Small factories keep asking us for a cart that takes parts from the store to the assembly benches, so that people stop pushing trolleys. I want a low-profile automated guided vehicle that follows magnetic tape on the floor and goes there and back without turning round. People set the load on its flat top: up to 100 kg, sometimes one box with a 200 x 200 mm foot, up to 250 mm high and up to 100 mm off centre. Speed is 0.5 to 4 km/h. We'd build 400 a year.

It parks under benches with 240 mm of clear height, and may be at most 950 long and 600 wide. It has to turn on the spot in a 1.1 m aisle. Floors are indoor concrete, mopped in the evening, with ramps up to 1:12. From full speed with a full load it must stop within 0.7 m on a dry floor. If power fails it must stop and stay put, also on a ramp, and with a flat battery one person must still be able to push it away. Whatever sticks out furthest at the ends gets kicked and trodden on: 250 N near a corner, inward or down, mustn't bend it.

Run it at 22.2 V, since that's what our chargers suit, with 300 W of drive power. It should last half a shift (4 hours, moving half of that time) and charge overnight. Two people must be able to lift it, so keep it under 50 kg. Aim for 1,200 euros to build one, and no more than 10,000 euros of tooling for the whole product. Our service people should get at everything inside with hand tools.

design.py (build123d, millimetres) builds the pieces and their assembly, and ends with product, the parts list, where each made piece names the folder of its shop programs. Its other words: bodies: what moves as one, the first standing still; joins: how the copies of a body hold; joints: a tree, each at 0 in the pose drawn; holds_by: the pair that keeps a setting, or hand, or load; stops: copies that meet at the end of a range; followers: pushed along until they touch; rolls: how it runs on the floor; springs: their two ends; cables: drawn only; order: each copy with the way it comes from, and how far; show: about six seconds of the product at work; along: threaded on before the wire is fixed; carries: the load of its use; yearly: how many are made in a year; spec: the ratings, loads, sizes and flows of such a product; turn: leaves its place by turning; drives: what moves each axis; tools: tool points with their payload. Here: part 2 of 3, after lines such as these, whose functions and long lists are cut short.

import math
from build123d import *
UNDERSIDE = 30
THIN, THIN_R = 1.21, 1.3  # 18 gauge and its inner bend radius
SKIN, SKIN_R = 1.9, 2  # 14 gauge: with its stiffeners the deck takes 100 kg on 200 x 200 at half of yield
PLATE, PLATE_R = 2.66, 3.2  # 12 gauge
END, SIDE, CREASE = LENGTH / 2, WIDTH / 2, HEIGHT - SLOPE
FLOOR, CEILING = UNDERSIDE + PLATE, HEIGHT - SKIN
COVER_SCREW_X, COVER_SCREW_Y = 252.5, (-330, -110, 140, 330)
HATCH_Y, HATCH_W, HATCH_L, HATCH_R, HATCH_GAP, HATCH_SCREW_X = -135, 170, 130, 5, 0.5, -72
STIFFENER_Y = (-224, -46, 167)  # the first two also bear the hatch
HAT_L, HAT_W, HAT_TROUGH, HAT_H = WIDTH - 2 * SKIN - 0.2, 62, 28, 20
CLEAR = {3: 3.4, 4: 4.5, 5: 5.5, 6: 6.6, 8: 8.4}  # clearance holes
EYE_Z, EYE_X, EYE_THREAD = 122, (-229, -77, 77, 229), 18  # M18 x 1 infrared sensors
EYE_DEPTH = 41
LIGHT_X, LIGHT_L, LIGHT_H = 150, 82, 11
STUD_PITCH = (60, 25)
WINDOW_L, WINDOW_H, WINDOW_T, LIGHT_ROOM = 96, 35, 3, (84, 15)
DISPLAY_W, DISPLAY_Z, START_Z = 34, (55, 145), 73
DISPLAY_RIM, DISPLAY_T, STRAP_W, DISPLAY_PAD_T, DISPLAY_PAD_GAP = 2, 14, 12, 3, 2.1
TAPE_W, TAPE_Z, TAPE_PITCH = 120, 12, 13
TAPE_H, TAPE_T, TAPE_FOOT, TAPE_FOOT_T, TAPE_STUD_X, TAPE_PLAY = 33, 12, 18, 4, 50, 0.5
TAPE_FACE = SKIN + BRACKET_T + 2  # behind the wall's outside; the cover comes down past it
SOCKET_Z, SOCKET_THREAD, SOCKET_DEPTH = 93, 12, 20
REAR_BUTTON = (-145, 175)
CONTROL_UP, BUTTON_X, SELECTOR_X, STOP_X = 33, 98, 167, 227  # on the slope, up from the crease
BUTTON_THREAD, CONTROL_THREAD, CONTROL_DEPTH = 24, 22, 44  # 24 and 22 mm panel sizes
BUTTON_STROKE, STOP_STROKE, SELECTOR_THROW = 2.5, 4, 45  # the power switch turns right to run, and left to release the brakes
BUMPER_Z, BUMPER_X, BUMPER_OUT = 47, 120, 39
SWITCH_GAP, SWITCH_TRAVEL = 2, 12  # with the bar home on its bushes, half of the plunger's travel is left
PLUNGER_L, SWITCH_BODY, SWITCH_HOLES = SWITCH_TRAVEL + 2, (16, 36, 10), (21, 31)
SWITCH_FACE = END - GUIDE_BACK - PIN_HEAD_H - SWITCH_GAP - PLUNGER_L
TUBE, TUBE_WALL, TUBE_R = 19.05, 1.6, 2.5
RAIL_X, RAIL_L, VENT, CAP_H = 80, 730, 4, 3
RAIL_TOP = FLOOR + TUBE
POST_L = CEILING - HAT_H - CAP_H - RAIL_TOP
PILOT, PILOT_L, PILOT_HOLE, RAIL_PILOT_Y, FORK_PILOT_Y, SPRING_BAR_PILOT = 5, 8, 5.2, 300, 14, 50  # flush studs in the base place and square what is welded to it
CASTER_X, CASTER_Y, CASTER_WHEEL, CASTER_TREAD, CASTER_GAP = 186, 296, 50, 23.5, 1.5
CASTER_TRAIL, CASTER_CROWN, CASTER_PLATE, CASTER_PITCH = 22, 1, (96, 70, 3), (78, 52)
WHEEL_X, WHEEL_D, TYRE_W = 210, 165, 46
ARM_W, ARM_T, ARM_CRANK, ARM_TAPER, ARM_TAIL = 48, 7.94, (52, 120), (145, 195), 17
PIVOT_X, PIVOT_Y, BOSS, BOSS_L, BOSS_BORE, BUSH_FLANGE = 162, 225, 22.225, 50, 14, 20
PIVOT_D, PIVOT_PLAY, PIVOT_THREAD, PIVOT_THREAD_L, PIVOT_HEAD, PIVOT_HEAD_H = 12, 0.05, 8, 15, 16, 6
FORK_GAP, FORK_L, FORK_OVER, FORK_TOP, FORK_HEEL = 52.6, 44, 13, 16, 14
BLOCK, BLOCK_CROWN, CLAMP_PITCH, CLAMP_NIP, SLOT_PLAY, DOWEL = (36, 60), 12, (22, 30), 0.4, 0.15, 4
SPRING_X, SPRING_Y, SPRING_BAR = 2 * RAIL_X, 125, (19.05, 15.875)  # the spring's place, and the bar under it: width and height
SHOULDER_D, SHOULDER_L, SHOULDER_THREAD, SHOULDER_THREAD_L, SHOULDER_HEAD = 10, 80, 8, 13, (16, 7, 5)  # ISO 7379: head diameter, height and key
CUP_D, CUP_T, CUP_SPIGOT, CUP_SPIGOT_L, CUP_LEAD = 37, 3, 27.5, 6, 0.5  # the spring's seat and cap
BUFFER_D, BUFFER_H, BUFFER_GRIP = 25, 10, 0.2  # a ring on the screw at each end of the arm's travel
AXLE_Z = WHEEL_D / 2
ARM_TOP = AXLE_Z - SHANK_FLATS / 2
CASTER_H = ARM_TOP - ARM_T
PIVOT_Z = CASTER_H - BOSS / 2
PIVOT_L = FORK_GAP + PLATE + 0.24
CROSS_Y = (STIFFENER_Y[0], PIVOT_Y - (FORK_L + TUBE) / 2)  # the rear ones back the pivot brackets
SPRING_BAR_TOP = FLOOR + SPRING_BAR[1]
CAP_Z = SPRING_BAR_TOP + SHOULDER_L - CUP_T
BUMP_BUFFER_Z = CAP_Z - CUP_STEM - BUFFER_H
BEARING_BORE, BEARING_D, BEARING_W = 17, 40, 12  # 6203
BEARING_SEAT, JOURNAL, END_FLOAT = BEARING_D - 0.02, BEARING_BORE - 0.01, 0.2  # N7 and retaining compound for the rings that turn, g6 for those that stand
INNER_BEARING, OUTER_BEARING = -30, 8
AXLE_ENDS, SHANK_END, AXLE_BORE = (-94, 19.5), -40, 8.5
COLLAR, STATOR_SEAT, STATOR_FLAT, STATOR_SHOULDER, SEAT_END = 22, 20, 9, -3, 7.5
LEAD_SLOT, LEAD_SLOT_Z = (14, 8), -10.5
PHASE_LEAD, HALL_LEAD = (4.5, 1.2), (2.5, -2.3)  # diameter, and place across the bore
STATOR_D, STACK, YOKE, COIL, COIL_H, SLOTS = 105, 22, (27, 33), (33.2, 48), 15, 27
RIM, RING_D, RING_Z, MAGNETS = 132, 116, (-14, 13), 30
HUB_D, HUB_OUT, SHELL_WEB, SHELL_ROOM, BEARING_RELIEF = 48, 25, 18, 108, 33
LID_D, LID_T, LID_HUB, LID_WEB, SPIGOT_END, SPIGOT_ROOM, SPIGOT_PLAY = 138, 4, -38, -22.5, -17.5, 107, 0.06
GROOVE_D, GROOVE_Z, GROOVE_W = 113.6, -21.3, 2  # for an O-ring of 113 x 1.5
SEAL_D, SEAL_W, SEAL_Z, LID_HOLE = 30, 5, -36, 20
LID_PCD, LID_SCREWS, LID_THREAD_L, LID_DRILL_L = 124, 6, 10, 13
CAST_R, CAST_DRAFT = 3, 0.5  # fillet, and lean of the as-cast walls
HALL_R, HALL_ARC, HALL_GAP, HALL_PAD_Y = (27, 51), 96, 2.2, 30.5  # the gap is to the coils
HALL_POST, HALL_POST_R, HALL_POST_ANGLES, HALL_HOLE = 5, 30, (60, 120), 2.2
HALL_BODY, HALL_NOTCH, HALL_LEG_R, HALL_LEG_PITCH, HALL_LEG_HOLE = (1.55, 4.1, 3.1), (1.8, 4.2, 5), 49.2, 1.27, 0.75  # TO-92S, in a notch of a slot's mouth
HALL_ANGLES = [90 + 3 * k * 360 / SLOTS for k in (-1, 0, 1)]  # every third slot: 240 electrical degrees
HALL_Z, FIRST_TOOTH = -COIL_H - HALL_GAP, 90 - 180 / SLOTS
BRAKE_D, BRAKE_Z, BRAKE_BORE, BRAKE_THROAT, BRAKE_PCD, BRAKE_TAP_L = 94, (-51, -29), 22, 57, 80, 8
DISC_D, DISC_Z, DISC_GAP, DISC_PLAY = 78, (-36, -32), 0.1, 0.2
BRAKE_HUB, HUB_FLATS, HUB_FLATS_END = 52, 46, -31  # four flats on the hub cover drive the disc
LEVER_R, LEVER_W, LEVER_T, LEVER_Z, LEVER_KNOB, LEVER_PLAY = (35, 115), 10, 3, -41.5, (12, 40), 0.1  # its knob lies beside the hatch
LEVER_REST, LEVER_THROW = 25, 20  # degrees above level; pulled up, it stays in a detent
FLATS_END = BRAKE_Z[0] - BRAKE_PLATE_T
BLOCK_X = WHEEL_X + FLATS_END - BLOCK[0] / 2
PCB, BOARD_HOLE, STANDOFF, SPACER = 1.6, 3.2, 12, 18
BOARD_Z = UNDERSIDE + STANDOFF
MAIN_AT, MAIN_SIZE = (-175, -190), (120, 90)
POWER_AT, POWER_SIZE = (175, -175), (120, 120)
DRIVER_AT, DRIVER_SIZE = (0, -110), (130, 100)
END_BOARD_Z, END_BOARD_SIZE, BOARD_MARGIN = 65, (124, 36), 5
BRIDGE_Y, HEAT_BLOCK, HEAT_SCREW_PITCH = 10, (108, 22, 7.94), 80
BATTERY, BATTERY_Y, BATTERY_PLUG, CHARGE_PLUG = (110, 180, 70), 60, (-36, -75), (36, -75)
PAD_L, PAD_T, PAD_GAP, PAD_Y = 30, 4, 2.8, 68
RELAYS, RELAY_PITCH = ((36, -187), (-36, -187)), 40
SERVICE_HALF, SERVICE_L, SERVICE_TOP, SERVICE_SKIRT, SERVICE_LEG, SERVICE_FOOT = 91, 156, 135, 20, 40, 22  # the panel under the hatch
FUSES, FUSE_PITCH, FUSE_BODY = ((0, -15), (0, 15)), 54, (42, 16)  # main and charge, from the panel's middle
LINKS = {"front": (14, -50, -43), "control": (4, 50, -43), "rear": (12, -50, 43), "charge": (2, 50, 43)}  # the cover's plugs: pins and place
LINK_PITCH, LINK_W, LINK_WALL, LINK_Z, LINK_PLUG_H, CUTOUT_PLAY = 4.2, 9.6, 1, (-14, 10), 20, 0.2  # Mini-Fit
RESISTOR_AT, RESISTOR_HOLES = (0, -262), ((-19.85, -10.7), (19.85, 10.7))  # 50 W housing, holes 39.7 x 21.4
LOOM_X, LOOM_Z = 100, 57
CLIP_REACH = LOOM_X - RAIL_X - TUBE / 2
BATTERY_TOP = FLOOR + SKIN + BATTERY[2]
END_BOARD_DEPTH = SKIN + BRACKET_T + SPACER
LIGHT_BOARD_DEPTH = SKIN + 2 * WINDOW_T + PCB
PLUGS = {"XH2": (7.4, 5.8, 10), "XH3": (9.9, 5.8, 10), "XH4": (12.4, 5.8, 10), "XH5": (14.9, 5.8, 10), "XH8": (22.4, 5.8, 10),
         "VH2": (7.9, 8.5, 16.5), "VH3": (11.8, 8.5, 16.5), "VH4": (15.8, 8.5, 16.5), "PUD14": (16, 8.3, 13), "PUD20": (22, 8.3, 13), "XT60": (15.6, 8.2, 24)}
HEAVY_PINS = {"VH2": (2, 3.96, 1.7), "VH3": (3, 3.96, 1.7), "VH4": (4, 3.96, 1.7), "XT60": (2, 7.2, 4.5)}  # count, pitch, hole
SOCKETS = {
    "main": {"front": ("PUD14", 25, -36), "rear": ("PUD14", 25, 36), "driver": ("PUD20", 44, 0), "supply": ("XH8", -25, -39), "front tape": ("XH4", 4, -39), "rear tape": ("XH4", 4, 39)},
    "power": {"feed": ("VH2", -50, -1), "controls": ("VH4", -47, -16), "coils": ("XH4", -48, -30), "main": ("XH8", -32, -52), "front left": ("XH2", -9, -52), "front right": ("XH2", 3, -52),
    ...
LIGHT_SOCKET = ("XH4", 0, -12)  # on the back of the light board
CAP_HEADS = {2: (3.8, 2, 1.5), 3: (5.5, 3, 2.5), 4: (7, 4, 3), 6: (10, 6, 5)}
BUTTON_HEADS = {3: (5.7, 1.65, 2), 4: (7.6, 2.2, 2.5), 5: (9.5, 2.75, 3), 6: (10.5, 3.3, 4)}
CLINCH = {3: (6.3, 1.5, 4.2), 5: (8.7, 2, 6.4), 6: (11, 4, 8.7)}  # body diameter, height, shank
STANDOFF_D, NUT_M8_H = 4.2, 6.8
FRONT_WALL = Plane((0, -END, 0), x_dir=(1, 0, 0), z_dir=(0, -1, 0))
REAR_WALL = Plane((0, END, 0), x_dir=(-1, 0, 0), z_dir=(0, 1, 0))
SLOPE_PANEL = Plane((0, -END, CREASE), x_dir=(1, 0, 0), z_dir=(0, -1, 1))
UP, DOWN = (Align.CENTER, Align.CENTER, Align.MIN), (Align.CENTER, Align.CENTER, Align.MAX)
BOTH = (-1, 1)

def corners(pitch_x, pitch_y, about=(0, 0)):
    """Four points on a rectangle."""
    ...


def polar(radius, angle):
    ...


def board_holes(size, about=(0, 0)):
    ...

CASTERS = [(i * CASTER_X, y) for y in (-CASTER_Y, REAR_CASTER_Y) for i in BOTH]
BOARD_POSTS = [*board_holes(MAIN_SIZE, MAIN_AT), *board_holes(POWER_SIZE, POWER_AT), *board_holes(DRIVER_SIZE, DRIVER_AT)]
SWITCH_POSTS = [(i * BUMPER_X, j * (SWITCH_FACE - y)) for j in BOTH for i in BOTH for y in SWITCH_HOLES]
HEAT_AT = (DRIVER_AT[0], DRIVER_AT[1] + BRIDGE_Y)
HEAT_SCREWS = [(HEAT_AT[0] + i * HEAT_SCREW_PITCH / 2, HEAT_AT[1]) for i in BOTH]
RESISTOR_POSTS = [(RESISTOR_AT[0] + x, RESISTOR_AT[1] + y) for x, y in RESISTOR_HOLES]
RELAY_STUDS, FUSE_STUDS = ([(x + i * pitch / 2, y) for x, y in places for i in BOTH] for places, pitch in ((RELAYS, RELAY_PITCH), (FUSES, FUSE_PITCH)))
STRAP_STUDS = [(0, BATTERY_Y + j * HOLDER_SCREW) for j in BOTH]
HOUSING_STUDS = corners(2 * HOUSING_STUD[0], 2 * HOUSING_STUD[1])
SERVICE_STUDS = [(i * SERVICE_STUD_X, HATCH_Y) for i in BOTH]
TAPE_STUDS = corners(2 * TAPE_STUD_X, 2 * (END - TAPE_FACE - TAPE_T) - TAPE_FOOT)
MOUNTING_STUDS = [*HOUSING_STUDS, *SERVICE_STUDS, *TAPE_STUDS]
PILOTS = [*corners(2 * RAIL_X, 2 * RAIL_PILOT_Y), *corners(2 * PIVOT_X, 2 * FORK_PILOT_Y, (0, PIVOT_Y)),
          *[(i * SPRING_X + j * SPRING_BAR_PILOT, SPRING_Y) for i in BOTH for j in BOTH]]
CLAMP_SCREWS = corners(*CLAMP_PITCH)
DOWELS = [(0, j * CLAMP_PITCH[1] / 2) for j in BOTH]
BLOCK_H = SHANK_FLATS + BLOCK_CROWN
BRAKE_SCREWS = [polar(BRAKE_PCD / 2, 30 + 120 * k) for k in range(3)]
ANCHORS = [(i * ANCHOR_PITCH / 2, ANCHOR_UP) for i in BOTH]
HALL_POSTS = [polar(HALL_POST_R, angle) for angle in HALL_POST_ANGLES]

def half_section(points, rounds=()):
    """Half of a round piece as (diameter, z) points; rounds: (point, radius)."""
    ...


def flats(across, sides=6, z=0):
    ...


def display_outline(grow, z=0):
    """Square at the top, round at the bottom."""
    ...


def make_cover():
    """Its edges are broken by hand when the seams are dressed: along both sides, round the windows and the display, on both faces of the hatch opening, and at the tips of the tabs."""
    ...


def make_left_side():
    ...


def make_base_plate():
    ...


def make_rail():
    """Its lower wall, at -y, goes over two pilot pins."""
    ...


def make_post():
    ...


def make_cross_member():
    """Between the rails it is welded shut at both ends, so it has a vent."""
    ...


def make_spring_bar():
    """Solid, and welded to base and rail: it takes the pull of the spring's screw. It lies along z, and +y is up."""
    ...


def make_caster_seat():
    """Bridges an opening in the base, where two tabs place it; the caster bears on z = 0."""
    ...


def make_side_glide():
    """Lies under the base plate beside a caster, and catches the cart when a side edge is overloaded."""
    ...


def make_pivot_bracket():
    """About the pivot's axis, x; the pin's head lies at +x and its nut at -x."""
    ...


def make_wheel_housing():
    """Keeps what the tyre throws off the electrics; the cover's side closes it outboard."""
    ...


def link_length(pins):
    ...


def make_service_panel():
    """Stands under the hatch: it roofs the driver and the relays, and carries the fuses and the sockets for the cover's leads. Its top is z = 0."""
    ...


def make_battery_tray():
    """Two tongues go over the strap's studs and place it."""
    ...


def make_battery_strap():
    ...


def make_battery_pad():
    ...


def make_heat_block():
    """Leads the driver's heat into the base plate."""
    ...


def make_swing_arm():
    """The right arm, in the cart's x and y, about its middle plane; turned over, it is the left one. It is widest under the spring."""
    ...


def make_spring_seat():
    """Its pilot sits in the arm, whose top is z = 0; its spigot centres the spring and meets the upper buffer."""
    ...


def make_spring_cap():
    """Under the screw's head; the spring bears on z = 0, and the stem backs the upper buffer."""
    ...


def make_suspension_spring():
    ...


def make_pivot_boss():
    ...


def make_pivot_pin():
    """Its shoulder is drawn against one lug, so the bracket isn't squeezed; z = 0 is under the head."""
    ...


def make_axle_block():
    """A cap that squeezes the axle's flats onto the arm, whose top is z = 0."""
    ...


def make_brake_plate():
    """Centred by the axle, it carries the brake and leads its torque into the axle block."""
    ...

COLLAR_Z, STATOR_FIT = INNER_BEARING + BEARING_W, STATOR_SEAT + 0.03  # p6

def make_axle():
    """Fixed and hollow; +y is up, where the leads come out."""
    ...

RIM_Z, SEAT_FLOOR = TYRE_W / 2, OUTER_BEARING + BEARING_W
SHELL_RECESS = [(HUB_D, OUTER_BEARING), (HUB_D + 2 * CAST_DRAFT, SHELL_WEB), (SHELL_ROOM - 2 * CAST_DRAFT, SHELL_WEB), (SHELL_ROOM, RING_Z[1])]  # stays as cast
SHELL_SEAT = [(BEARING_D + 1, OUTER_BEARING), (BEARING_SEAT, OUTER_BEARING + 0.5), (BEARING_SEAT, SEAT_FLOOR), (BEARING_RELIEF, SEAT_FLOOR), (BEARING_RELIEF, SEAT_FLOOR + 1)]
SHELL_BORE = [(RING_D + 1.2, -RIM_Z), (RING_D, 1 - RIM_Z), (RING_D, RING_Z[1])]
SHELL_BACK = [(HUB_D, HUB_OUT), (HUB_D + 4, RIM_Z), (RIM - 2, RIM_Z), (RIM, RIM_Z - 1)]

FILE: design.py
def make_hub_shell():
    with BuildPart() as shell:
        revolve(half_section([(0, SEAT_FLOOR + 1), *SHELL_SEAT[::-1], *SHELL_RECESS, *SHELL_BORE[::-1], (RIM, -RIM_Z), *SHELL_BACK[::-1], (0, HUB_OUT)],
                             [(p, CAST_R) for p in SHELL_RECESS[1:3]]))
        with Locations((0, 0, -RIM_Z)), PolarLocations(LID_PCD / 2, LID_SCREWS):
            Cylinder(4 / 2, LID_THREAD_L, align=UP, mode=Mode.SUBTRACT)
            Cylinder(3.3 / 2, LID_DRILL_L, align=UP, mode=Mode.SUBTRACT)
    return shell.part


SPIGOT, LID_FACE = RING_D - SPIGOT_PLAY, -RIM_Z - LID_T
LID_RECESS = [(HUB_D, COLLAR_Z), (HUB_D + 2 * CAST_DRAFT, LID_WEB), (SPIGOT_ROOM - 2 * CAST_DRAFT, LID_WEB), (SPIGOT_ROOM, SPIGOT_END)]  # stays as cast
LID_SEATS = [(BEARING_D + 1, COLLAR_Z), (BEARING_SEAT, COLLAR_Z - 0.5), (BEARING_SEAT, INNER_BEARING), (SEAL_D + 2, INNER_BEARING), (SEAL_D, INNER_BEARING - 1),
             (SEAL_D, SEAL_Z), (LID_HOLE, SEAL_Z), (LID_HOLE, LID_HUB)]
LID_BACK = [(BRAKE_HUB - 2, LID_HUB), (BRAKE_HUB, LID_HUB + 1), (BRAKE_HUB, LID_FACE - 2), (BRAKE_HUB + 4, LID_FACE), (LID_D - 1, LID_FACE), (LID_D, LID_FACE + 0.5), (LID_D, -RIM_Z)]
LID_SPIGOT = [(SPIGOT - 1, SPIGOT_END), (SPIGOT, SPIGOT_END - 0.5), (SPIGOT, -RIM_Z)]


def make_hub_cover():
    with BuildPart() as cover:
        revolve(half_section([*LID_SEATS, *LID_BACK, *LID_SPIGOT[::-1], *LID_RECESS[::-1]], [(p, CAST_R) for p in LID_RECESS[1:3]]))
        revolve(half_section([(GROOVE_D, GROOVE_Z), (RIM, GROOVE_Z), (RIM, GROOVE_Z + GROOVE_W), (GROOVE_D, GROOVE_Z + GROOVE_W)]), mode=Mode.SUBTRACT)
        with PolarLocations(LID_PCD / 2, LID_SCREWS):
            Hole(CLEAR[4] / 2, -LID_HUB)
        with Locations((0, 0, LID_HUB)), PolarLocations(HUB_FLATS / 2, 4):
            Box(BRAKE_HUB, BRAKE_HUB, HUB_FLATS_END - LID_HUB, align=(Align.MIN, Align.CENTER, Align.MIN), mode=Mode.SUBTRACT)
    return cover.part


def make_tyre():
    outer = [(WHEEL_D, -RIM_Z), (WHEEL_D, RIM_Z)]
    with BuildPart() as tyre:
        revolve(half_section([(RIM + 0.1, -RIM_Z), *outer, (RIM + 0.1, RIM_Z)], [(p, 6) for p in outer]))
        for z in (-8, 8):
            revolve(half_section([(WHEEL_D - 4, z - 1), (WHEEL_D, z - 1.5), (WHEEL_D, z + 1.5), (WHEEL_D - 4, z + 1)]), mode=Mode.SUBTRACT)
    return tyre.part


def make_stator():
    """Laminated core on a pressed carrier, with a D-bore, notches for the Hall sensors and two posts for their board."""
    with BuildPart() as stator:
        with BuildSketch():
            Circle(STATOR_D / 2)
            Circle(STATOR_D / 2 - 3, mode=Mode.SUBTRACT)
            with PolarLocations(STATOR_D / 2 - 2, SLOTS, start_angle=90):
                Rectangle(6, 2, mode=Mode.SUBTRACT)
            Circle(YOKE[1])
            with PolarLocations(YOKE[1] - 1, SLOTS, start_angle=FIRST_TOOTH):
                Rectangle(STATOR_D / 2 - YOKE[1] - 1, 4, align=(Align.MIN, Align.CENTER))
            Circle(YOKE[0], mode=Mode.SUBTRACT)
        extrude(amount=STACK / 2, both=True)
        revolve(half_section([(0, STATOR_SHOULDER), (2 * YOKE[0] + 1, STATOR_SHOULDER), (2 * YOKE[0] + 1, 0), (30, 0), (30, OUTER_BEARING - 1),
                              (23, OUTER_BEARING - 1), (23, OUTER_BEARING - END_FLOAT), (0, OUTER_BEARING - END_FLOAT)]))
        with BuildSketch():
            Circle(STATOR_SEAT / 2)
            with Locations((0, STATOR_FLAT)):
                Rectangle(STATOR_SEAT, 4, align=(Align.CENTER, Align.MIN), mode=Mode.SUBTRACT)
        extrude(amount=STACK, both=True, mode=Mode.SUBTRACT)
        with Locations(*[Rot(0, 0, angle) * Pos(STATOR_D / 2, 0, -STACK / 2) for angle in HALL_ANGLES]):
            Box(*HALL_NOTCH, align=(Align.MAX, Align.CENTER, Align.MIN), mode=Mode.SUBTRACT)
        with Locations(*[(x, y, HALL_Z) for x, y in HALL_POSTS]):
            Cylinder(HALL_POST / 2, -STACK / 2 - HALL_Z, align=UP)
            Cylinder(2 / 2, 5, align=UP, mode=Mode.SUBTRACT)
    return stator.part


def make_hall_sensor():
    """Lies in a notch on +x; its three legs are cranked in to the board."""
    back, top, leg = STATOR_D / 2 - HALL_NOTCH[0], HALL_NOTCH[2] - STACK / 2, 0.4
    root, tip = back + HALL_BODY[0] / 2, HALL_Z - PCB - 0.8
    run = [(root, top - 1), (root, -STACK / 2 - 1), (HALL_LEG_R, -COIL_H), (HALL_LEG_R, tip)]
    with BuildPart() as sensor:
        with Locations((back, 0, top)):
            Box(*HALL_BODY, align=(Align.MIN, Align.CENTER, Align.MAX))
        with BuildSketch(*[Plane.XZ.offset(k * HALL_LEG_PITCH) for k in (-1, 0, 1)]):
            Polygon(*[(r - leg / 2, z) for r, z in run], *[(r + leg / 2, z) for r, z in run[::-1]], align=None)
        extrude(amount=leg / 2, both=True)
    return sensor.part


def make_brake():
    """Magnet body, springs, armature and friction flange as one; the disc runs between the last two, and the hand lever is fitted in the left or the right slot."""
    back, front = BRAKE_Z
    with BuildPart() as brake:
        revolve(half_section([(BRAKE_BORE, back), (BRAKE_D - 1, back), (BRAKE_D, back + 0.5), (BRAKE_D, front), (BRAKE_THROAT, front), (BRAKE_THROAT, DISC_Z[1]), (DISC_D + 2, DISC_Z[1]),
                              (DISC_D + 2, DISC_Z[0]), (BRAKE_THROAT, DISC_Z[0]), (BRAKE_THROAT, LID_HUB - 1.5), (BRAKE_BORE, LID_HUB - 1.5)]))
        with Locations(*[(x, y, back) for x, y in BRAKE_SCREWS]):
            Cylinder(4 / 2, BRAKE_TAP_L, align=UP, mode=Mode.SUBTRACT)
        with BuildSketch(Plane.XY.offset(LEVER_Z - LEVER_PLAY)):
            Polygon(*[polar(r, angle + side * math.degrees(math.asin((LEVER_W / 2 + LEVER_PLAY) / r)))
                      for r, angle, side in ((LEVER_R[0], LEVER_REST, -1), (BRAKE_D, LEVER_REST, -1), (BRAKE_D, LEVER_REST + LEVER_THROW, 1), (LEVER_R[0], LEVER_REST + LEVER_THROW, 1))], align=None)
            mirror(about=Plane.YZ)
        extrude(amount=LEVER_T + 2 * LEVER_PLAY, mode=Mode.SUBTRACT)
    return brake.part


def make_brake_lever():
    """Along +x; it turns a ball ramp in the brake that draws the armature back, and opens a switch."""
    with BuildPart() as lever:
        with BuildSketch(Plane.XY.offset(LEVER_Z)):
            with Locations((LEVER_R[0], 0)):
                Rectangle(LEVER_R[1] - LEVER_R[0], LEVER_W, align=(Align.MIN, Align.CENTER))
        extrude(amount=LEVER_T)
        with Locations((LEVER_R[1], 0, LEVER_Z + LEVER_T)):
            Cylinder(LEVER_KNOB[0] / 2, LEVER_KNOB[1], align=DOWN)
        fillet(lever.edges().group_by(Axis.Z)[0], 3)
    return lever.part


def make_brake_disc():
    """Lined on both faces; it floats on the hub's flats."""
    with BuildPart() as disc:
        with BuildSketch(Plane.XY.offset(DISC_Z[0] + DISC_GAP)):
            Circle(DISC_D / 2)
            RectangleRounded(HUB_FLATS + DISC_PLAY, HUB_FLATS + DISC_PLAY, 10, mode=Mode.SUBTRACT)
        extrude(amount=DISC_Z[1] - DISC_Z[0] - 2 * DISC_GAP)
        chamfer(disc.faces().sort_by(Axis.Z)[-1].inner_wires()[0].edges(), 0.6)
    return disc.part


def make_winding():
    """A coil on each tooth, linked at their inner ends."""
    with BuildPart() as coil:
        with BuildSketch(Plane.YZ.offset(COIL[0])):
            RectangleRounded(7.4, 2 * COIL_H, 3)
            Rectangle(4, STACK, mode=Mode.SUBTRACT)
        extrude(amount=COIL[1] - COIL[0])
    with BuildPart() as winding:
        with PolarLocations(0, SLOTS, start_angle=FIRST_TOOTH):
            add(coil.part)
        revolve(half_section([(2 * COIL[0] - 1, 0.5 - COIL_H), (2 * COIL[0] + 3, 0.5 - COIL_H), (2 * COIL[0] + 3, 3 - COIL_H), (2 * COIL[0] - 1, 3 - COIL_H)]))
    return winding.part


def make_magnet_ring():
    with BuildPart() as ring:
        with BuildSketch(Plane.XY.offset(RING_Z[0])):
            Circle((RING_D - 0.08) / 2)
            Circle(STATOR_D / 2 + 0.5, mode=Mode.SUBTRACT)
            with PolarLocations(STATOR_D / 2 + 0.5, MAGNETS):
                Rectangle(4, 1, mode=Mode.SUBTRACT)
        extrude(amount=RING_Z[1] - RING_Z[0])
    return ring.part


def make_ring(bore, outside, width):
    """Bearing rings, buffers and standoffs."""
    with BuildPart() as ring:
        Cylinder(outside / 2, width, align=UP)
        Hole(bore / 2)
    return ring.part


def make_shaft_seal():
    with BuildPart() as seal:
        revolve(half_section([(BEARING_BORE + 2, 0), (SEAL_D + 0.2, 0), (SEAL_D + 0.2, SEAL_W), (SEAL_D - 3, SEAL_W), (SEAL_D - 3, 1.5), (BEARING_BORE + 4, 1.5),
                              (BEARING_BORE + 4, SEAL_W - 0.5), (BEARING_BORE + 1, SEAL_W - 0.5), (BEARING_BORE - 0.4, SEAL_W - 1.5)]))
    return seal.part


def make_o_ring():
    with BuildPart() as ring:
        Torus((113 + 1.5) / 2, 1.5 / 2)
    return ring.part


def make_lead_grommet():
    """Lines the axle's slot; z = 0 bears on the collar."""
    with BuildPart() as grommet:
        with BuildSketch():
            SlotOverall(LEAD_SLOT[0] + 0.1, LEAD_SLOT[1] + 0.1)
        extrude(amount=(AXLE_BORE - COLLAR) / 2)
        with BuildSketch():
            SlotOverall(LEAD_SLOT[0] + 0.8, LEAD_SLOT[1] + 3)
        extrude(amount=1)
        with BuildSketch():
            SlotOverall(LEAD_SLOT[0] - 0.7, LEAD_SLOT[1] - 0.7)
        extrude(amount=COLLAR, both=True, mode=Mode.SUBTRACT)
    return grommet.part


def make_cable_sleeve():
    """Grips both leads, bedded in silicone, where they leave the axle, whose end is z = 0."""
    with BuildPart() as sleeve:
        revolve(half_section([(0, -6), (10, -6), (12.5, -2), (12.5, 0), (AXLE_BORE + 0.2, 0), (AXLE_BORE + 0.2, 7), (AXLE_BORE - 0.5, 8), (0, 8)]))
        for d, x in (PHASE_LEAD, HALL_LEAD):
            with Locations((x, 0)):
                Hole(d / 2 + 0.02)
    return sleeve.part


def make_pivot_bush():
    with BuildPart() as bush:
        revolve(half_section([(PIVOT_D, -12), (BOSS_BORE - 0.6, -12), (BOSS_BORE + 0.03, -11.5), (BOSS_BORE + 0.03, 0), (BUSH_FLANGE, 0), (BUSH_FLANGE, 1), (PIVOT_D, 1)]))
    return bush.part


# ---- Circuit boards

def bare_board(size, holes, sockets=()):
    with BuildPart() as board:
        with BuildSketch():
            RectangleRounded(*size, 3)
            with Locations(*holes):
                Circle(BOARD_HOLE / 2, mode=Mode.SUBTRACT)
            for kind, x, y in sockets:
                if kind in HEAVY_PINS:
                    count, pitch, d = HEAVY_PINS[kind]
                    with Locations((x, y)), GridLocations(pitch, 0, count, 1):
                        Circle(d / 2, mode=Mode.SUBTRACT)
        extrude(amount=PCB)
    return board.part


def make_main_board():
    return bare_board(MAIN_SIZE, board_holes(MAIN_SIZE))


def make_power_board():
    return bare_board(POWER_SIZE, board_holes(POWER_SIZE), SOCKETS["power"].values())


def make_driver_board():
    return bare_board(DRIVER_SIZE, board_holes(DRIVER_SIZE), SOCKETS["driver"].values())


def make_end_board():
    return bare_board(END_BOARD_SIZE, board_holes(END_BOARD_SIZE))


def make_light_board():
    return bare_board((WINDOW_L, WINDOW_H), corners(*STUD_PITCH))


def make_hall_board():
    """An arc about the axle, toward +y, with its parts facing the coils."""
    with BuildPart() as board:
        with BuildSketch():
            with BuildLine():
                inner, outer = (CenterArc((0, 0), r, 90 - HALL_ARC / 2, HALL_ARC) for r in HALL_R)
                Line(inner @ 0, outer @ 0)
                Line(inner @ 1, outer @ 1)
            make_face()
            with Locations(*HALL_POSTS):
                Circle(HALL_HOLE / 2, mode=Mode.SUBTRACT)
            with Locations(*[Rot(0, 0, angle) * Pos(HALL_LEG_R, k * HALL_LEG_PITCH) for angle in HALL_ANGLES for k in (-1, 0, 1)]):
                Circle(HALL_LEG_HOLE / 2, mode=Mode.SUBTRACT)
        extrude(amount=PCB, dir=(0, 0, 1))
    return board.part


def make_connector(kind):
    """Header with its plug in it; the rib is the key."""
    length, width, height = PLUGS[kind]
    with BuildPart() as connector:
        Box(length, width, 0.7 * height, align=UP)
        Box(length - 1.6, width - 1.6, height, align=UP)
        with Locations((0, width / 2 - 0.8)):
            Box(length / 3, 1.6, 0.9 * height, align=UP)
    return connector.part


# ---- Bought units; on a panel, z = 0 is its outer face

def make_eye():
    """Infrared sensor: threaded barrel, and two lenses that stand out of a dark front."""
    with BuildPart() as eye:
        revolve(half_section([(0, -EYE_DEPTH), (6, -EYE_DEPTH), (7, 4 - EYE_DEPTH), (EYE_THREAD, 4 - EYE_DEPTH), (EYE_THREAD, 9.5), (EYE_THREAD - 1, 10), (15, 10), (15, 9), (0, 9)]))
        with Locations((-3.5, 0, 6.5), (3.5, 0, 6.5)):
            Sphere(3.9)
    return eye.part


def make_panel_nut(thread, across, height):
    with BuildPart() as nut:
        extrude(flats(across, 8), height)
        revolve(half_section([(thread, 0), (1.07 * across, 0), (1.07 * across, height - 1), (across - 1, height), (thread, height)]), mode=Mode.INTERSECT)
    return nut.part


def control_body(front, thread, stem, stroke):
    """A 22 or 24 mm control: its front, threaded neck and contact block, and the room in which its stem moves."""
    with BuildPart() as body:
        revolve(half_section([(0, -20), (thread, -20), (thread, 0), *front, (stem + 0.2, front[-1][1]), (stem + 0.2, -6), (stem + 3.4, -6), (stem + 3.4, -8 - stroke), (0, -8 - stroke)]))
        with Locations((0, 0, -20)):
            Box(17, 12, CONTROL_DEPTH - 20, align=DOWN)
    return body.part


def stem(d, top):
    """Points of a control's stem, with the collar that keeps it in."""
    return [(0, -8), (d + 3, -8), (d + 3, -6), (d, -6), (d, top)]


def make_button_body():
    return control_body([(45, 0), (45, 2), (41, 5.5), (37, 5.5), (37, 1)], BUTTON_THREAD, 8, BUTTON_STROKE)


def make_button_cap():
    under = 1 + BUTTON_STROKE
    with BuildPart() as cap:
        revolve(half_section([*stem(8, under), (36.6, under), (36.6, 9), (0, 9.5)], [((36.6, 9), 2)]))
    return cap.part


def make_selector_body():
    return control_body([(29, 0), (29, 4), (23, 4), (23, 9)], CONTROL_THREAD, 8, 0.2)


def make_selector_ring():
    with BuildPart() as ring:
        revolve(half_section([(23, 4), (30, 4), (30, 10), (23, 10)], [((30, 10), 2)]))
    return ring.part


def make_selector_lever():
    with BuildPart() as lever:
        with BuildSketch(Plane.YZ) as blade:
            Polygon((-10.5, 9.2), (10.5, 9.2), (10.5, 22), (-10.5, 20), align=None)
            fillet(blade.vertices().filter_by_position(Axis.Y, 15, 25), 2.5)
        extrude(amount=3, both=True)
        revolve(half_section([*stem(8, 10), (0, 10)]))
    return lever.part


def make_stop_body():
    return control_body([(27, 0), (27, 2), (24, 3), (24, 7)], CONTROL_THREAD, 14, STOP_STROKE)


def make_stop_head():
    under = 7 + STOP_STROKE
    with BuildPart() as head:
        revolve(half_section([*stem(14, under), (32, under), (32, 16), (15, 18.5), (12, 17.3), (0, 17)], [((32, 16), 2)]))
    return head.part


def make_display():
    """Scooter-type display: the lens fills the opening, and the case bears on the wall's inside."""
    with BuildPart() as display:
        extrude(display_outline(-0.3), -SKIN)
        extrude(display_outline(DISPLAY_RIM, -SKIN), -DISPLAY_T)
        fillet(display.edges().group_by(Axis.Z)[0], 2)
        with Locations((0, START_Z)):
            Hole(13 / 2, 1)
    return display.part


def make_start_button():
    with BuildPart() as button:
        revolve(half_section([(0, -1), (8.5, -1), (8.5, 0.4), (6, 0.4), (6, 0), (0, 0)]))
    return button.part


def make_tape_sensor():
    """Its face, z = 0, shows a lamp for each of the eight sensing points; its foot stands on the base. y is the height above the floor."""
    with BuildPart() as sensor:
        with Locations((0, TAPE_Z + TAPE_H / 2)):
            Box(TAPE_W, TAPE_H, TAPE_T, align=DOWN)
        with Locations((0, TAPE_Z + 10)):
            Box(TAPE_W - 4, 16, 0.8, align=DOWN, mode=Mode.SUBTRACT)
        with Locations((0, TAPE_Z + 12, -0.8)), GridLocations(TAPE_PITCH, 0, 8, 1):
            Cone(3, 1.8, 1.2, align=UP)
        with BuildSketch(Plane.XY.offset(-0.8)):
            with Locations((0, TAPE_Z + 6)):
                SlotOverall(100, 2.5)
        extrude(amount=0.6)
        with Locations(*[(i * 54, TAPE_Z + 9) for i in BOTH]):
            Hole(2, 2)
        with BuildSketch(Plane((0, FLOOR, -TAPE_T - TAPE_FOOT / 2), x_dir=(1, 0, 0), z_dir=(0, 1, 0))):
            Rectangle(TAPE_W, TAPE_FOOT)
            with Locations(*[(i * TAPE_STUD_X, 0) for i in BOTH]):
                Circle(CLEAR[4] / 2, mode=Mode.SUBTRACT)
        extrude(amount=TAPE_FOOT_T)
    return sensor.part


def make_charge_socket():
    with BuildPart() as socket:
        revolve(half_section([(0, -SOCKET_DEPTH), (8, -SOCKET_DEPTH), (8, -14), (SOCKET_THREAD, -14), (SOCKET_THREAD, 0), (14, 0), (14, 2), (6, 2), (6, -9), (2.5, -9), (2.5, -2), (0, -2)]))
    return socket.part


def make_socket_cap():
    with BuildPart() as cap:
        with BuildSketch(Plane.XY.offset(2)):
            Circle(7.5)
            with Locations((0, 6)):
                SlotOverall(15, 7, rotation=90)
        extrude(amount=2)
        with Locations((0, 0, 2)):
            Cylinder(3.1, 3.5, align=DOWN)
    return cap.part


def make_limit_switch():
    """The plunger comes out of y = 0, toward +y."""
    with BuildPart() as switch:
        Box(*SWITCH_BODY, align=(Align.CENTER, Align.MAX, Align.CENTER))
        with Locations(Plane.XZ):
            Cylinder(2.6, 2, align=UP, mode=Mode.SUBTRACT)
            with Locations((0, 0, 2)):
                Cylinder(3.6, SWITCH_TRAVEL + 1.5, align=UP, mode=Mode.SUBTRACT)
        with Locations(*[(0, -y) for y in SWITCH_HOLES]):
            Hole(CLEAR[3] / 2)
    return switch.part


def make_plunger():
    with BuildPart() as plunger:
        revolve(half_section([(0, -3.5), (7, -3.5), (7, -2), (5, -2), (5, PLUNGER_L - 0.4), (4.2, PLUNGER_L), (0, PLUNGER_L)]))
    return plunger.part


def make_caster_plate():
    """Plate, upper race and kingpin; z = 0 is the floor."""
    under = CASTER_H - CASTER_PLATE[2]
    with BuildPart() as plate:
        with BuildSketch(Plane.XY.offset(under)):
            RectangleRounded(*CASTER_PLATE[:2], 8)
            with Locations(*corners(*CASTER_PITCH)):
                Circle(CLEAR[6] / 2, mode=Mode.SUBTRACT)
        extrude(amount=CASTER_PLATE[2])
        revolve(half_section([(0, 52), (24, 52), (24, 54.9), (12, 54.9), (12, 61), (50, 61), (54, under), (0, under)]))
    return plate.part


FORK_INSIDE = CASTER_TREAD + CASTER_GAP / 2 + 0.5

def make_caster_fork():
    axle = (-CASTER_TRAIL, CASTER_WHEEL / 2)
    with BuildPart() as fork:
        with BuildSketch(Plane.YZ):
            with Locations(axle):
                Circle(11)
            Polygon((axle[0] - 10, axle[1] + 4), (axle[0] + 8, axle[1] - 7), (14, 52), (14, 58), (-14, 58), align=None)
        extrude(amount=FORK_INSIDE + 3, both=True)
        Box(2 * FORK_INSIDE, 80, 55, align=UP, mode=Mode.SUBTRACT)
        revolve(half_section([(0, 55), (56, 55), (56, 59), (52, 61), (0, 61)]))
        Hole(12.1 / 2, CASTER_H)
        with Locations(Plane.YZ), Locations(axle):
            Cylinder(4, 2 * FORK_INSIDE)
            Cylinder(7, CASTER_GAP - 0.4)
        with BuildSketch(Plane.YZ.offset(FORK_INSIDE + 3), Plane.YZ.offset(-FORK_INSIDE - 8)):
            with Locations(axle):
                RegularPolygon(6.5, 6, major_radius=False)
        extrude(amount=5)
    return fork.part


def make_caster_wheel():
    """Its crowned tread scrubs little when the caster swivels at rest."""
    half, edge = CASTER_TREAD / 2, CASTER_WHEEL / 2 - CASTER_CROWN
    side = [(4.05, half), (8, half), (9, half - 1.5), (16, half - 1.5), (17, half), (edge, half)]
    with BuildPart() as wheel:
        with BuildSketch(Plane.XZ) as section:
            with BuildLine():
                Polyline(*[(r, -z) for r, z in side[::-1]], *side)
                ThreePointArc((edge, half), (CASTER_WHEEL / 2, 0), (edge, -half))
            make_face()
            fillet(section.vertices().group_by(Axis.X)[-1], 3)
        revolve()
    return wheel.part


def make_battery():
    with BuildPart() as battery:
        Box(*BATTERY, align=UP)
        fillet(battery.edges(), 4)
        with Locations((*BATTERY_PLUG, BATTERY[2]), (*CHARGE_PLUG, BATTERY[2])):
            Box(20, 12, 3, align=UP)
            with Locations((0, 0, 3)):
                Box(*PLUGS["XT60"][:2], 8, align=DOWN, mode=Mode.SUBTRACT)
    return battery.part


def make_battery_plug():
    with BuildPart() as plug:
        Box(PLUGS["XT60"][0], PLUGS["XT60"][1] + 0.05, 18, align=UP)
        chamfer(plug.edges().filter_by(Axis.Z).group_by(Axis.X)[0], 2)
    return plug.part


RELAY_TOP, RELAY_TABS = 38, {"30": (0, 9), "87": (0, -9), "85": (-9, 0), "86": (9, 0)}
EAR = 3  # thickness of the mounting ears


def make_relay():
    """With a sleeved receptacle on each tab."""
    with BuildPart() as relay:
        with BuildSketch():
            SlotOverall(RELAY_PITCH + 12, 14)
        extrude(amount=EAR)
        with BuildSketch():
            RectangleRounded(28, 28, 2)
        extrude(amount=25)
        with Locations(*RELAY_TABS.values()):
            Box(7, 4.5, RELAY_TOP, align=UP)
        with Locations(*[(i * RELAY_PITCH / 2, 0) for i in BOTH]):
            Hole(CLEAR[4] / 2)
    return relay.part


FUSE_TAIL, FUSE_TAB, FUSE_SEAT = 22, 16, 2


def make_fuse_holder():
    """Hangs by its ears in the service panel: the fuse goes in from above, and the sleeved tabs point down."""
    with BuildPart() as holder:
        with BuildSketch():
            SlotOverall(FUSE_PITCH + 12, FUSE_BODY[1] + 3)
        extrude(amount=EAR)
        Box(*FUSE_BODY, 16)
        with Locations(*[(i * FUSE_TAB, 0) for i in BOTH]):
            Box(5, 12, FUSE_TAIL, align=DOWN)
        with Locations((0, 0, FUSE_SEAT)):
            Box(19, 5, 10, align=UP, mode=Mode.SUBTRACT)
        with Locations(*[(i * FUSE_PITCH / 2, 0) for i in BOTH]):
            Hole(CLEAR[4] / 2)
    return holder.part


def make_link_socket(pins):
    """Its flange lies on the panel, which is z = 0, and two barbed ears snap under it."""
    half, (low, high) = link_length(pins) / 2 + LINK_WALL, LINK_Z
    gap, ear = half + LINK_WALL, half + 2 * LINK_WALL
    with BuildPart() as socket:
        with BuildSketch(Plane.XZ):
            Polygon((half, low), (ear, low), (ear, -6), (ear + 0.7, -SKIN), (ear, -SKIN), (ear, -0.5), (gap, -0.5), (gap, low + 2), (half, low + 2), align=None)
            mirror(about=Plane.YZ)
        extrude(amount=2.5, both=True)
        with Locations((0, 0, low)):
            Box(2 * half, LINK_W + 2 * LINK_WALL, high - low, align=UP)
        Box(2 * ear + 4, LINK_W + 2 * LINK_WALL + 4, 1.5, align=UP)
        Box(link_length(pins), LINK_W, high, align=UP, mode=Mode.SUBTRACT)
    return socket.part


def make_link_plug(pins):
    """The rib is its latch."""
    with BuildPart() as plug:
        Box(link_length(pins), LINK_W + 0.05, LINK_PLUG_H, align=UP)
        chamfer(plug.edges().group_by(Axis.Z)[0], 0.5)
        with Locations((0, LINK_W / 2, LINK_PLUG_H)):
            Box(3.4, 6, LINK_PLUG_H - LINK_Z[1] - 1, align=DOWN)
    return plug.part


def make_fuse():
    with BuildPart() as fuse:
        Box(19, 5.05, 16, align=UP)
        with Locations((0, 0, 16)):
            Box(20, 6.5, 2, align=UP)
    return fuse.part


RESISTOR_LUG, RESISTOR_TOP = 31, 14


def make_resistor():
    with BuildPart() as resistor:
        Box(50, 15, 16, align=UP)
        with Locations((0, 0, 16)), GridLocations(0, 3.5, 1, 4):
            Box(50, 1.5, 2, align=DOWN, mode=Mode.SUBTRACT)
        with Locations(*RESISTOR_HOLES):
            Box(10, 9, EAR, align=UP)
            Hole(CLEAR[3] / 2)
        with Locations((0, 0, 8)):
            Cylinder(1.5, 2 * RESISTOR_LUG, rotation=(0, 90, 0))
        with Locations(*[(i * RESISTOR_LUG, 0, RESISTOR_TOP) for i in BOTH]):
            Box(4, 4, 8, align=DOWN)
    return resistor.part


def make_thermal_pad():
    with BuildPart() as pad:
        Box(HEAT_BLOCK[0] - 2, HEAT_BLOCK[1] - 2, 2, align=UP)
    return pad.part


def make_post_cap():
    inside = TUBE - 2 * TUBE_WALL
    with BuildPart() as cap:
        with BuildSketch():
            RectangleRounded(TUBE, TUBE, TUBE_R)
        extrude(amount=CAP_H)
        with BuildSketch():
            RectangleRounded(inside, inside, TUBE_R - TUBE_WALL)
            Rectangle(inside - 4, inside - 4, mode=Mode.SUBTRACT)
        extrude(amount=-11)
    return cap.part


def make_cable_clip():
    """Stuck on by its face x = 0."""
    with BuildPart() as clip:
        Box(2, 14, 22, align=(Align.MIN, Align.CENTER, Align.CENTER))
        with BuildSketch(Plane.XZ):
            with Locations((CLIP_REACH, 0)):
                RectangleRounded(2 * CLIP_REACH - 2, 16, 5)
                RectangleRounded(2 * CLIP_REACH - 5, 13, 3.5, mode=Mode.SUBTRACT)
        extrude(amount=4, both=True)
    return clip.part


# ---- Fasteners

def shank(d, length):
    return [(0, -length), (0.8 * d, -length), (d, 0.12 * d - length), (d, 0)]


def make_cap_screw(d, length):
    head, height, key = CAP_HEADS[d]
    with BuildPart() as screw:
        revolve(half_section([*shank(d, length), (head, 0), (head, 0.9 * height), (0.9 * head, height), (0, height)]))
        extrude(flats(key, z=height), -0.55 * height, mode=Mode.SUBTRACT)
    return screw.part


def make_shoulder_screw():
    """Its shoulder, z = 0, seats on the spring bar, and so sets the spring's length."""
    head, height, key = SHOULDER_HEAD
    top = SHOULDER_L + height
    with BuildPart() as screw:
        revolve(half_section([*shank(SHOULDER_THREAD, SHOULDER_THREAD_L), (SHOULDER_D, 0), (SHOULDER_D, SHOULDER_L), (head, SHOULDER_L), (head, top - 0.7), (head - 1.4, top), (0, top)]))
        extrude(flats(key, z=top), -0.6 * height, mode=Mode.SUBTRACT)
    return screw.part


def make_button_screw(d, length):
    head, height, key = BUTTON_HEADS[d]
    with BuildPart() as screw:
        with BuildSketch(Plane.XZ):
            with BuildLine():
                Polyline((0.7 * key, height), (0, height), *[(x / 2, z) for x, z in shank(d, length)], (head / 2, 0), (head / 2, 0.15 * height))
                RadiusArc((head / 2, 0.15 * height), (0.7 * key, height), -0.6 * head)
            make_face()
        revolve()
        extrude(flats(key, z=height), -0.6 * height, mode=Mode.SUBTRACT)
    return screw.part


def make_hatch_screw():
    with BuildPart() as screw:
        revolve(half_section([*shank(3, 6)[:3], (3, -1.86), (6.72, 0), (0, 0)]))
        extrude(flats(2), -1.2, mode=Mode.SUBTRACT)
    return screw.part


def make_nut(d, across, height, collar=0):
    with BuildPart() as nut:
        extrude(flats(across), height)
        edge = 0.06 * across
        revolve(half_section([(0, 0), (across, 0), (1.16 * across, edge), (1.16 * across, height - edge), (across, height), (0, height)]), mode=Mode.INTERSECT)
        if collar:
            with Locations((0, 0, height)):
                Cone(0.47 * across, 0.4 * across, collar, align=UP)
        Hole(d / 2)
    return nut.part


def make_clinch_nut(d):
    body, height, neck = CLINCH[d]
    with BuildPart() as nut:
        revolve(half_section([(d, -0.9), (neck, -0.9), (neck, 0), (body, 0), (body, height), (d, height)]))
    return nut.part


def make_pin(d, length):
    """Dowels, pilot pins and flush studs."""
    with BuildPart() as pin:
        Cylinder(d / 2, length, align=UP)
        chamfer(pin.edges().group_by(Axis.Z)[-1], 0.12 * d)
    return pin.part


def make_board_spacer():
    with BuildPart() as spacer:
        extrude(flats(5), SPACER)
        revolve(half_section([*shank(3, 4), (0, 0)]))
        with Locations((0, 0, SPACER)):
            Hole(3 / 2, 7)
    return spacer.part


# ---- Places; in each list the left comes before the right, except for the sensors and lights in the rear wall, and the front before the rear

FLIP, HALF_TURN = Rot(0, 180, 0), Rot(0, 0, 180)
FRONT, REAR, PANEL = FRONT_WALL.location, REAR_WALL.location, SLOPE_PANEL.location
WALLS = (FRONT, REAR)
ARMS = [Pos(0, 0, ARM_TOP - ARM_T / 2) * Rot(0, 90 - 90 * i, 0) for i in BOTH]
BLOCKS = [Pos(i * BLOCK_X, 0, ARM_TOP) for i in BOTH]
PIVOTS = [Pos(i * PIVOT_X, PIVOT_Y, PIVOT_Z) * Rot(0, 0, 90 - 90 * i) for i in BOTH]  # +x is outboard
HUBS = [Plane((i * WHEEL_X, 0, AXLE_Z), x_dir=(0, i, 0), z_dir=(i, 0, 0)).location for i in BOTH]
SPRINGS = [Pos(i * SPRING_X, SPRING_Y) for i in BOTH]
LEVERS = [hub * Rot(0, 0, 90 + i * (90 - LEVER_REST)) for hub, i in zip(HUBS, BOTH)]  # both point forward
POSTS = [Pos(i * RAIL_X, y, RAIL_TOP) for y in STIFFENER_Y for i in BOTH]
GUIDES = [wall * Pos(i * j * BUMPER_X, BUMPER_Z) for wall, j in zip(WALLS, (1, -1)) for i in BOTH]
SWITCHES = [Pos(i * BUMPER_X, j * SWITCH_FACE, BUMPER_Z) * Rot(0, 0, 90 - 90 * j) for j in BOTH for i in BOTH]
EYES = [wall * Pos(x, EYE_Z) for wall in WALLS for x in EYE_X]
LIGHTS = [wall * Pos(i * LIGHT_X, EYE_Z) for wall in WALLS for i in BOTH]
BUTTONS = [PANEL * Pos(BUTTON_X, CONTROL_UP), REAR * Pos(*REAR_BUTTON)]
SELECTOR, STOP, CHARGE = PANEL * Pos(SELECTOR_X, CONTROL_UP), PANEL * Pos(STOP_X, CONTROL_UP), REAR * Pos(0, SOCKET_Z)
INSIDE = Pos(0, 0, -SKIN) * FLIP  # on a panel's inner face, looking in
BOARDS = {"main": Pos(*MAIN_AT, BOARD_Z), "power": Pos(*POWER_AT, BOARD_Z), "driver": Pos(*DRIVER_AT, BOARD_Z),
          **{name: wall * Pos(0, END_BOARD_Z, -END_BOARD_DEPTH) * FLIP for name, wall in zip(("front", "rear"), WALLS)}}
CONNECTORS = {(board, use): (kind, place * Pos(x, y, PCB)) for board, place in BOARDS.items()
              for use, (kind, x, y) in SOCKETS.get(board, SOCKETS["end"]).items() if (board, use) != ("rear", "display")}
CONNECTORS.update({("light", k): (LIGHT_SOCKET[0], light * Pos(*LIGHT_SOCKET[1:], -LIGHT_BOARD_DEPTH) * FLIP) for k, light in enumerate(LIGHTS)})
SERVICE = Pos(0, HATCH_Y, SERVICE_TOP)
LINK_PLACES = {name: SERVICE * Pos(x, y) for name, (pins, x, y) in LINKS.items()}
CLIPS = [*[Pos(i * (RAIL_X + TUBE / 2), y, LOOM_Z) * Rot(0, 0, 90 - 90 * i) for y in STIFFENER_Y[1:] for i in BOTH],
         *[Pos(LINKS[name][1], y, CEILING - HAT_H) * Rot(0, 90, 0) for y in STIFFENER_Y for name in ("front", "control")]]
BATTERY_PLUGS = [Pos(x, BATTERY_Y + y, BATTERY_TOP - 5) for x, y in (BATTERY_PLUG, CHARGE_PLUG)]


def placed(piece, places):
    return [place * piece for place in places]


def connectors(kind):
    return placed(make_connector(kind), [place for k, place in CONNECTORS.values() if k == kind])


if __name__ == "__main__":
    assembly = Compound(children=[
        Pos(0, 0, UNDERSIDE) * make_base_plate(),  # Base plate-1
        *placed(make_rail(), [Pos(i * RAIL_X, 0, FLOOR + TUBE / 2) * Rot(90, 0, 0) for i in BOTH]),  # Rail
        *placed(make_cross_member(), [Pos(x, y, FLOOR + TUBE / 2) * Rot(90, 90, 0) for x, y in [*[(0, y) for y in CROSS_Y], *[(2 * i * RAIL_X, CROSS_Y[1]) for i in BOTH]]]),  # Cross member
        *placed(make_spring_bar(), [spring * Pos(0, 0, FLOOR + SPRING_BAR[1] / 2) * Rot(90, 90, 0) for spring in SPRINGS]),  # Spring bar
        *placed(make_post(), [post * Pos(0, 0, POST_L / 2) for post in POSTS]),  # Post
        *placed(make_post_cap(), [post * Pos(0, 0, POST_L) for post in POSTS]),  # Post cap
        *placed(make_caster_seat(), [Pos(x, y, CASTER_H) for x, y in CASTERS]),  # Caster seat
        *placed(make_clinch_nut(6), [Pos(x, y, CASTER_H + PLATE) for at in CASTERS for x, y in corners(*CASTER_PITCH, at)]),  # Seat nut
        *placed(make_pivot_bracket(), PIVOTS),  # Pivot bracket
        *placed(make_side_glide(), [Pos(i * COVER_SCREW_X, j * CASTER_Y, UNDERSIDE - TUBE / 2) * Rot(90, 0, 0) for j in BOTH for i in BOTH]),  # Side glide
        Pos(0, BATTERY_Y, FLOOR) * make_battery_tray(),  # Battery tray-1
        *placed(make_ring(3, STANDOFF_D, STANDOFF), [Pos(x, y, UNDERSIDE) for x, y in BOARD_POSTS + SWITCH_POSTS + RESISTOR_POSTS]),  # Standoff
        *placed(make_pin(PILOT, PILOT_L), [Pos(x, y, UNDERSIDE) for x, y in PILOTS]),  # Pilot pin
        *placed(make_pin(5, 15), [Pos(x, y, UNDERSIDE) for x, y in STRAP_STUDS]),  # Strap stud
        *placed(make_pin(4, 12), [Pos(x, y, UNDERSIDE) for x, y in RELAY_STUDS]),  # Relay stud
        *placed(make_pin(4, 12), [Pos(x, y, UNDERSIDE) for x, y in MOUNTING_STUDS]),  # Mounting stud
        *placed(make_caster_plate(), [Pos(*at) for at in CASTERS]),  # Caster plate
        *placed(make_caster_fork(), [Pos(*at) for at in CASTERS]),  # Caster fork
        *placed(make_caster_wheel(), [Pos(x + i * (CASTER_TREAD + CASTER_GAP) / 2, y - CASTER_TRAIL, CASTER_WHEEL / 2) * Rot(0, 90, 0) for x, y in CASTERS for i in BOTH]),  # Caster wheel
        *placed(make_button_screw(6, 12), [Pos(x, y, CASTER_H - CASTER_PLATE[2]) * FLIP for at in CASTERS for x, y in corners(*CASTER_PITCH, at)]),  # Caster screw
        *placed(make_swing_arm(), ARMS),  # Swing arm
        *placed(make_pivot_boss(), [pivot * Rot(0, 90, 0) for pivot in PIVOTS]),  # Pivot boss
        *placed(make_pivot_bush(), [pivot * Rot(0, i * 90, 0) * Pos(0, 0, BOSS_L / 2) for pivot in PIVOTS for i in BOTH]),  # Pivot bush
        *placed(make_pivot_pin(), [pivot * Pos(PIVOT_L - FORK_GAP / 2, 0, 0) * Rot(0, -90, 0) for pivot in PIVOTS]),  # Pivot pin
        *placed(make_nut(8, 13, NUT_M8_H, 2.4), [pivot * Pos(-FORK_GAP / 2 - PLATE, 0, 0) * Rot(0, -90, 0) for pivot in PIVOTS]),  # Pivot nut
        *placed(make_spring_seat(), [spring * Pos(0, 0, ARM_TOP) for spring in SPRINGS]),  # Spring seat
        *placed(make_suspension_spring(), [spring * Pos(0, 0, ARM_TOP + CUP_T) for spring in SPRINGS]),  # Suspension spring
        *placed(make_spring_cap(), [spring * Pos(0, 0, CAP_Z) * FLIP for spring in SPRINGS]),  # Spring cap
        *placed(make_shoulder_screw(), [spring * Pos(0, 0, SPRING_BAR_TOP) for spring in SPRINGS]),  # Spring screw
        *placed(make_ring(SHOULDER_D - BUFFER_GRIP, BUFFER_D, BUFFER_H), [spring * Pos(0, 0, z) for spring in SPRINGS for z in (BUMP_BUFFER_Z, SPRING_BAR_TOP)]),  # Buffer
        *placed(make_pin(DOWEL, 12), [block * Pos(x, y, -6) for block in BLOCKS for x, y in DOWELS]),  # Dowel
        *placed(make_axle_block(), BLOCKS),  # Axle block
        *placed(make_cap_screw(6, 35), [block * Pos(x, y, BLOCK_H) for block in BLOCKS for x, y in CLAMP_SCREWS]),  # Clamp screw
        *placed(make_axle(), HUBS),  # Axle
        *placed(make_lead_grommet(), [hub * Plane((0, COLLAR / 2, LEAD_SLOT_Z), x_dir=(0, 0, 1), z_dir=(0, 1, 0)).location for hub in HUBS]),  # Lead grommet
        *placed(make_cable_sleeve(), [hub * Pos(0, 0, AXLE_ENDS[0]) * Rot(0, 0, 90 - 90 * i) for hub, i in zip(HUBS, BOTH)]),  # Cable sleeve
        *placed(make_stator(), HUBS),  # Stator
        *placed(make_winding(), HUBS),  # Stator winding
        *placed(make_hall_board(), [hub * Pos(0, 0, HALL_Z - PCB) for hub in HUBS]),  # Hall board
        *placed(make_hall_sensor(), [hub * Rot(0, 0, angle) for hub in HUBS for angle in HALL_ANGLES]),  # Hall sensor
        *placed(make_cap_screw(2, 5), [hub * Pos(x, y, HALL_Z - PCB) * FLIP for hub in HUBS for x, y in HALL_POSTS]),  # Hall screw
        *placed(make_ring(BEARING_BORE, 24.4, BEARING_W), [hub * Pos(0, 0, z) for hub in HUBS for z in (INNER_BEARING, OUTER_BEARING)]),  # Bearing inner ring
        *placed(make_ring(24.6, BEARING_D, BEARING_W), [hub * Pos(0, 0, z) for hub in HUBS for z in (INNER_BEARING, OUTER_BEARING)]),  # Bearing outer ring
        *placed(make_hub_shell(), HUBS),  # Hub shell
        *placed(make_magnet_ring(), HUBS),  # Magnet ring
        *placed(make_tyre(), HUBS),  # Tyre
        *placed(make_hub_cover(), HUBS),  # Hub cover
        *placed(make_shaft_seal(), [hub * Pos(0, 0, SEAL_Z) for hub in HUBS]),  # Shaft seal
        *placed(make_o_ring(), [hub * Pos(0, 0, GROOVE_Z + GROOVE_W / 2) for hub in HUBS]),  # Hub O-ring
        *placed(make_cap_screw(4, 12), [hub * Rot(0, 0, 360 * k / LID_SCREWS) * Pos(LID_PCD / 2, 0, LID_FACE) * FLIP for hub in HUBS for k in range(LID_SCREWS)]),  # Hub screw
        *placed(make_brake(), HUBS),  # Brake
        *placed(make_brake_disc(), HUBS),  # Brake disc
        *placed(make_brake_lever(), LEVERS),  # Brake lever
        *placed(make_brake_plate(), [hub * Pos(0, 0, FLATS_END) for hub in HUBS]),  # Brake plate
        *placed(make_cap_screw(4, 10), [hub * Pos(x, y, FLATS_END) * FLIP for hub in HUBS for x, y in BRAKE_SCREWS]),  # Brake screw
        *placed(make_cap_screw(4, 40), [hub * Pos(x, y, FLATS_END - BLOCK[0]) * FLIP for hub in HUBS for x, y in ANCHORS]),  # Anchor screw
        *placed(make_wheel_housing(), [Rot(0, 0, 90 - 90 * i) for i in BOTH]),  # Wheel housing
        Pos(0, BATTERY_Y, FLOOR + SKIN) * make_battery(),  # Battery-1
        *placed(make_battery_plug(), BATTERY_PLUGS),  # Battery plug
        *placed(make_battery_pad(), [Pos(0, BATTERY_Y + j * PAD_Y, BATTERY_TOP + PAD_GAP - PAD_T) for j in BOTH]),  # Battery pad
        Pos(0, BATTERY_Y, FLOOR + SKIN) * make_battery_strap(),  # Battery strap-1
        *placed(make_nut(5, 8, 4.7, 1.5), [Pos(x, y, FLOOR + 2 * SKIN) for x, y in STRAP_STUDS]),  # Strap nut
        *placed(make_relay(), [Pos(*at, FLOOR) for at in RELAYS]),  # Relay
        *placed(make_nut(4, 7, 3.2, 1.8), [Pos(x, y, FLOOR + EAR) for x, y in RELAY_STUDS]),  # Relay nut
        SERVICE * make_service_panel(),  # Service panel-1
        *placed(make_pin(4, 12), [SERVICE * Pos(x, y, -SKIN) for x, y in FUSE_STUDS]),  # Fuse stud
        *placed(make_fuse_holder(), [SERVICE * Pos(*at) for at in FUSES]),  # Fuse holder
        *placed(make_nut(4, 7, 3.2, 1.8), [SERVICE * Pos(x, y, EAR) for x, y in FUSE_STUDS]),  # Fuse nut
        SERVICE * Pos(*FUSES[0], FUSE_SEAT) * make_fuse(),  # Fuse-1
        SERVICE * Pos(*FUSES[1], FUSE_SEAT) * make_fuse(),  # Charge fuse-1
        LINK_PLACES["front"] * make_link_socket(LINKS["front"][0]),  # Front lead socket-1
        LINK_PLACES["front"] * make_link_plug(LINKS["front"][0]),  # Front lead plug-1
        LINK_PLACES["rear"] * make_link_socket(LINKS["rear"][0]),  # Rear lead socket-1
        LINK_PLACES["rear"] * make_link_plug(LINKS["rear"][0]),  # Rear lead plug-1
        LINK_PLACES["control"] * make_link_socket(LINKS["control"][0]),  # Control lead socket-1
        LINK_PLACES["control"] * make_link_plug(LINKS["control"][0]),  # Control lead plug-1
        LINK_PLACES["charge"] * make_link_socket(LINKS["charge"][0]),  # Charge lead socket-1
        LINK_PLACES["charge"] * make_link_plug(LINKS["charge"][0]),  # Charge lead plug-1
        *placed(make_tape_sensor(), [wall * Pos(0, 0, -TAPE_FACE) for wall in WALLS]),  # Tape sensor
        *placed(make_nut(4, 7, 3.2, 1.8), [Pos(x, y, FLOOR + t) for places, t in ((HOUSING_STUDS, THIN), (SERVICE_STUDS, SKIN), (TAPE_STUDS, TAPE_FOOT_T)) for x, y in places]),  # Mounting nut
        Pos(*RESISTOR_AT, BOARD_Z) * make_resistor(),  # Precharge resistor-1
        *placed(make_cap_screw(3, 8), [Pos(x, y, BOARD_Z + EAR) for x, y in RESISTOR_POSTS]),  # Resistor screw
        Pos(*HEAT_AT, FLOOR) * make_heat_block(),  # Heat block-1
        *placed(make_button_screw(4, 10), [Pos(x, y, UNDERSIDE) * FLIP for x, y in HEAT_SCREWS]),  # Heat block screw
        Pos(*HEAT_AT, FLOOR + HEAT_BLOCK[2]) * make_thermal_pad(),  # Thermal pad-1
        BOARDS["main"] * make_main_board(),  # Main board-1
        BOARDS["power"] * make_power_board(),  # Power board-1
        BOARDS["driver"] * make_driver_board(),  # Driver board-1
        *placed(make_button_screw(3, 6), [Pos(x, y, BOARD_Z + PCB) for x, y in BOARD_POSTS]),  # Board screw
        *placed(make_limit_switch(), SWITCHES),  # Bumper switch
        *placed(make_plunger(), [switch * Rot(-90, 0, 0) for switch in SWITCHES]),  # Switch plunger
        *placed(make_cap_screw(3, 16), [Pos(x, y, BOARD_Z + SWITCH_BODY[2]) for x, y in SWITCH_POSTS]),  # Switch screw
        *placed(make_cable_clip(), CLIPS),  # Cable clip
        Pos(0, 0, 0) * make_cover(),  # Cover-1
        Pos(-SIDE, 0, 0) * make_left_side(),  # Left side-1
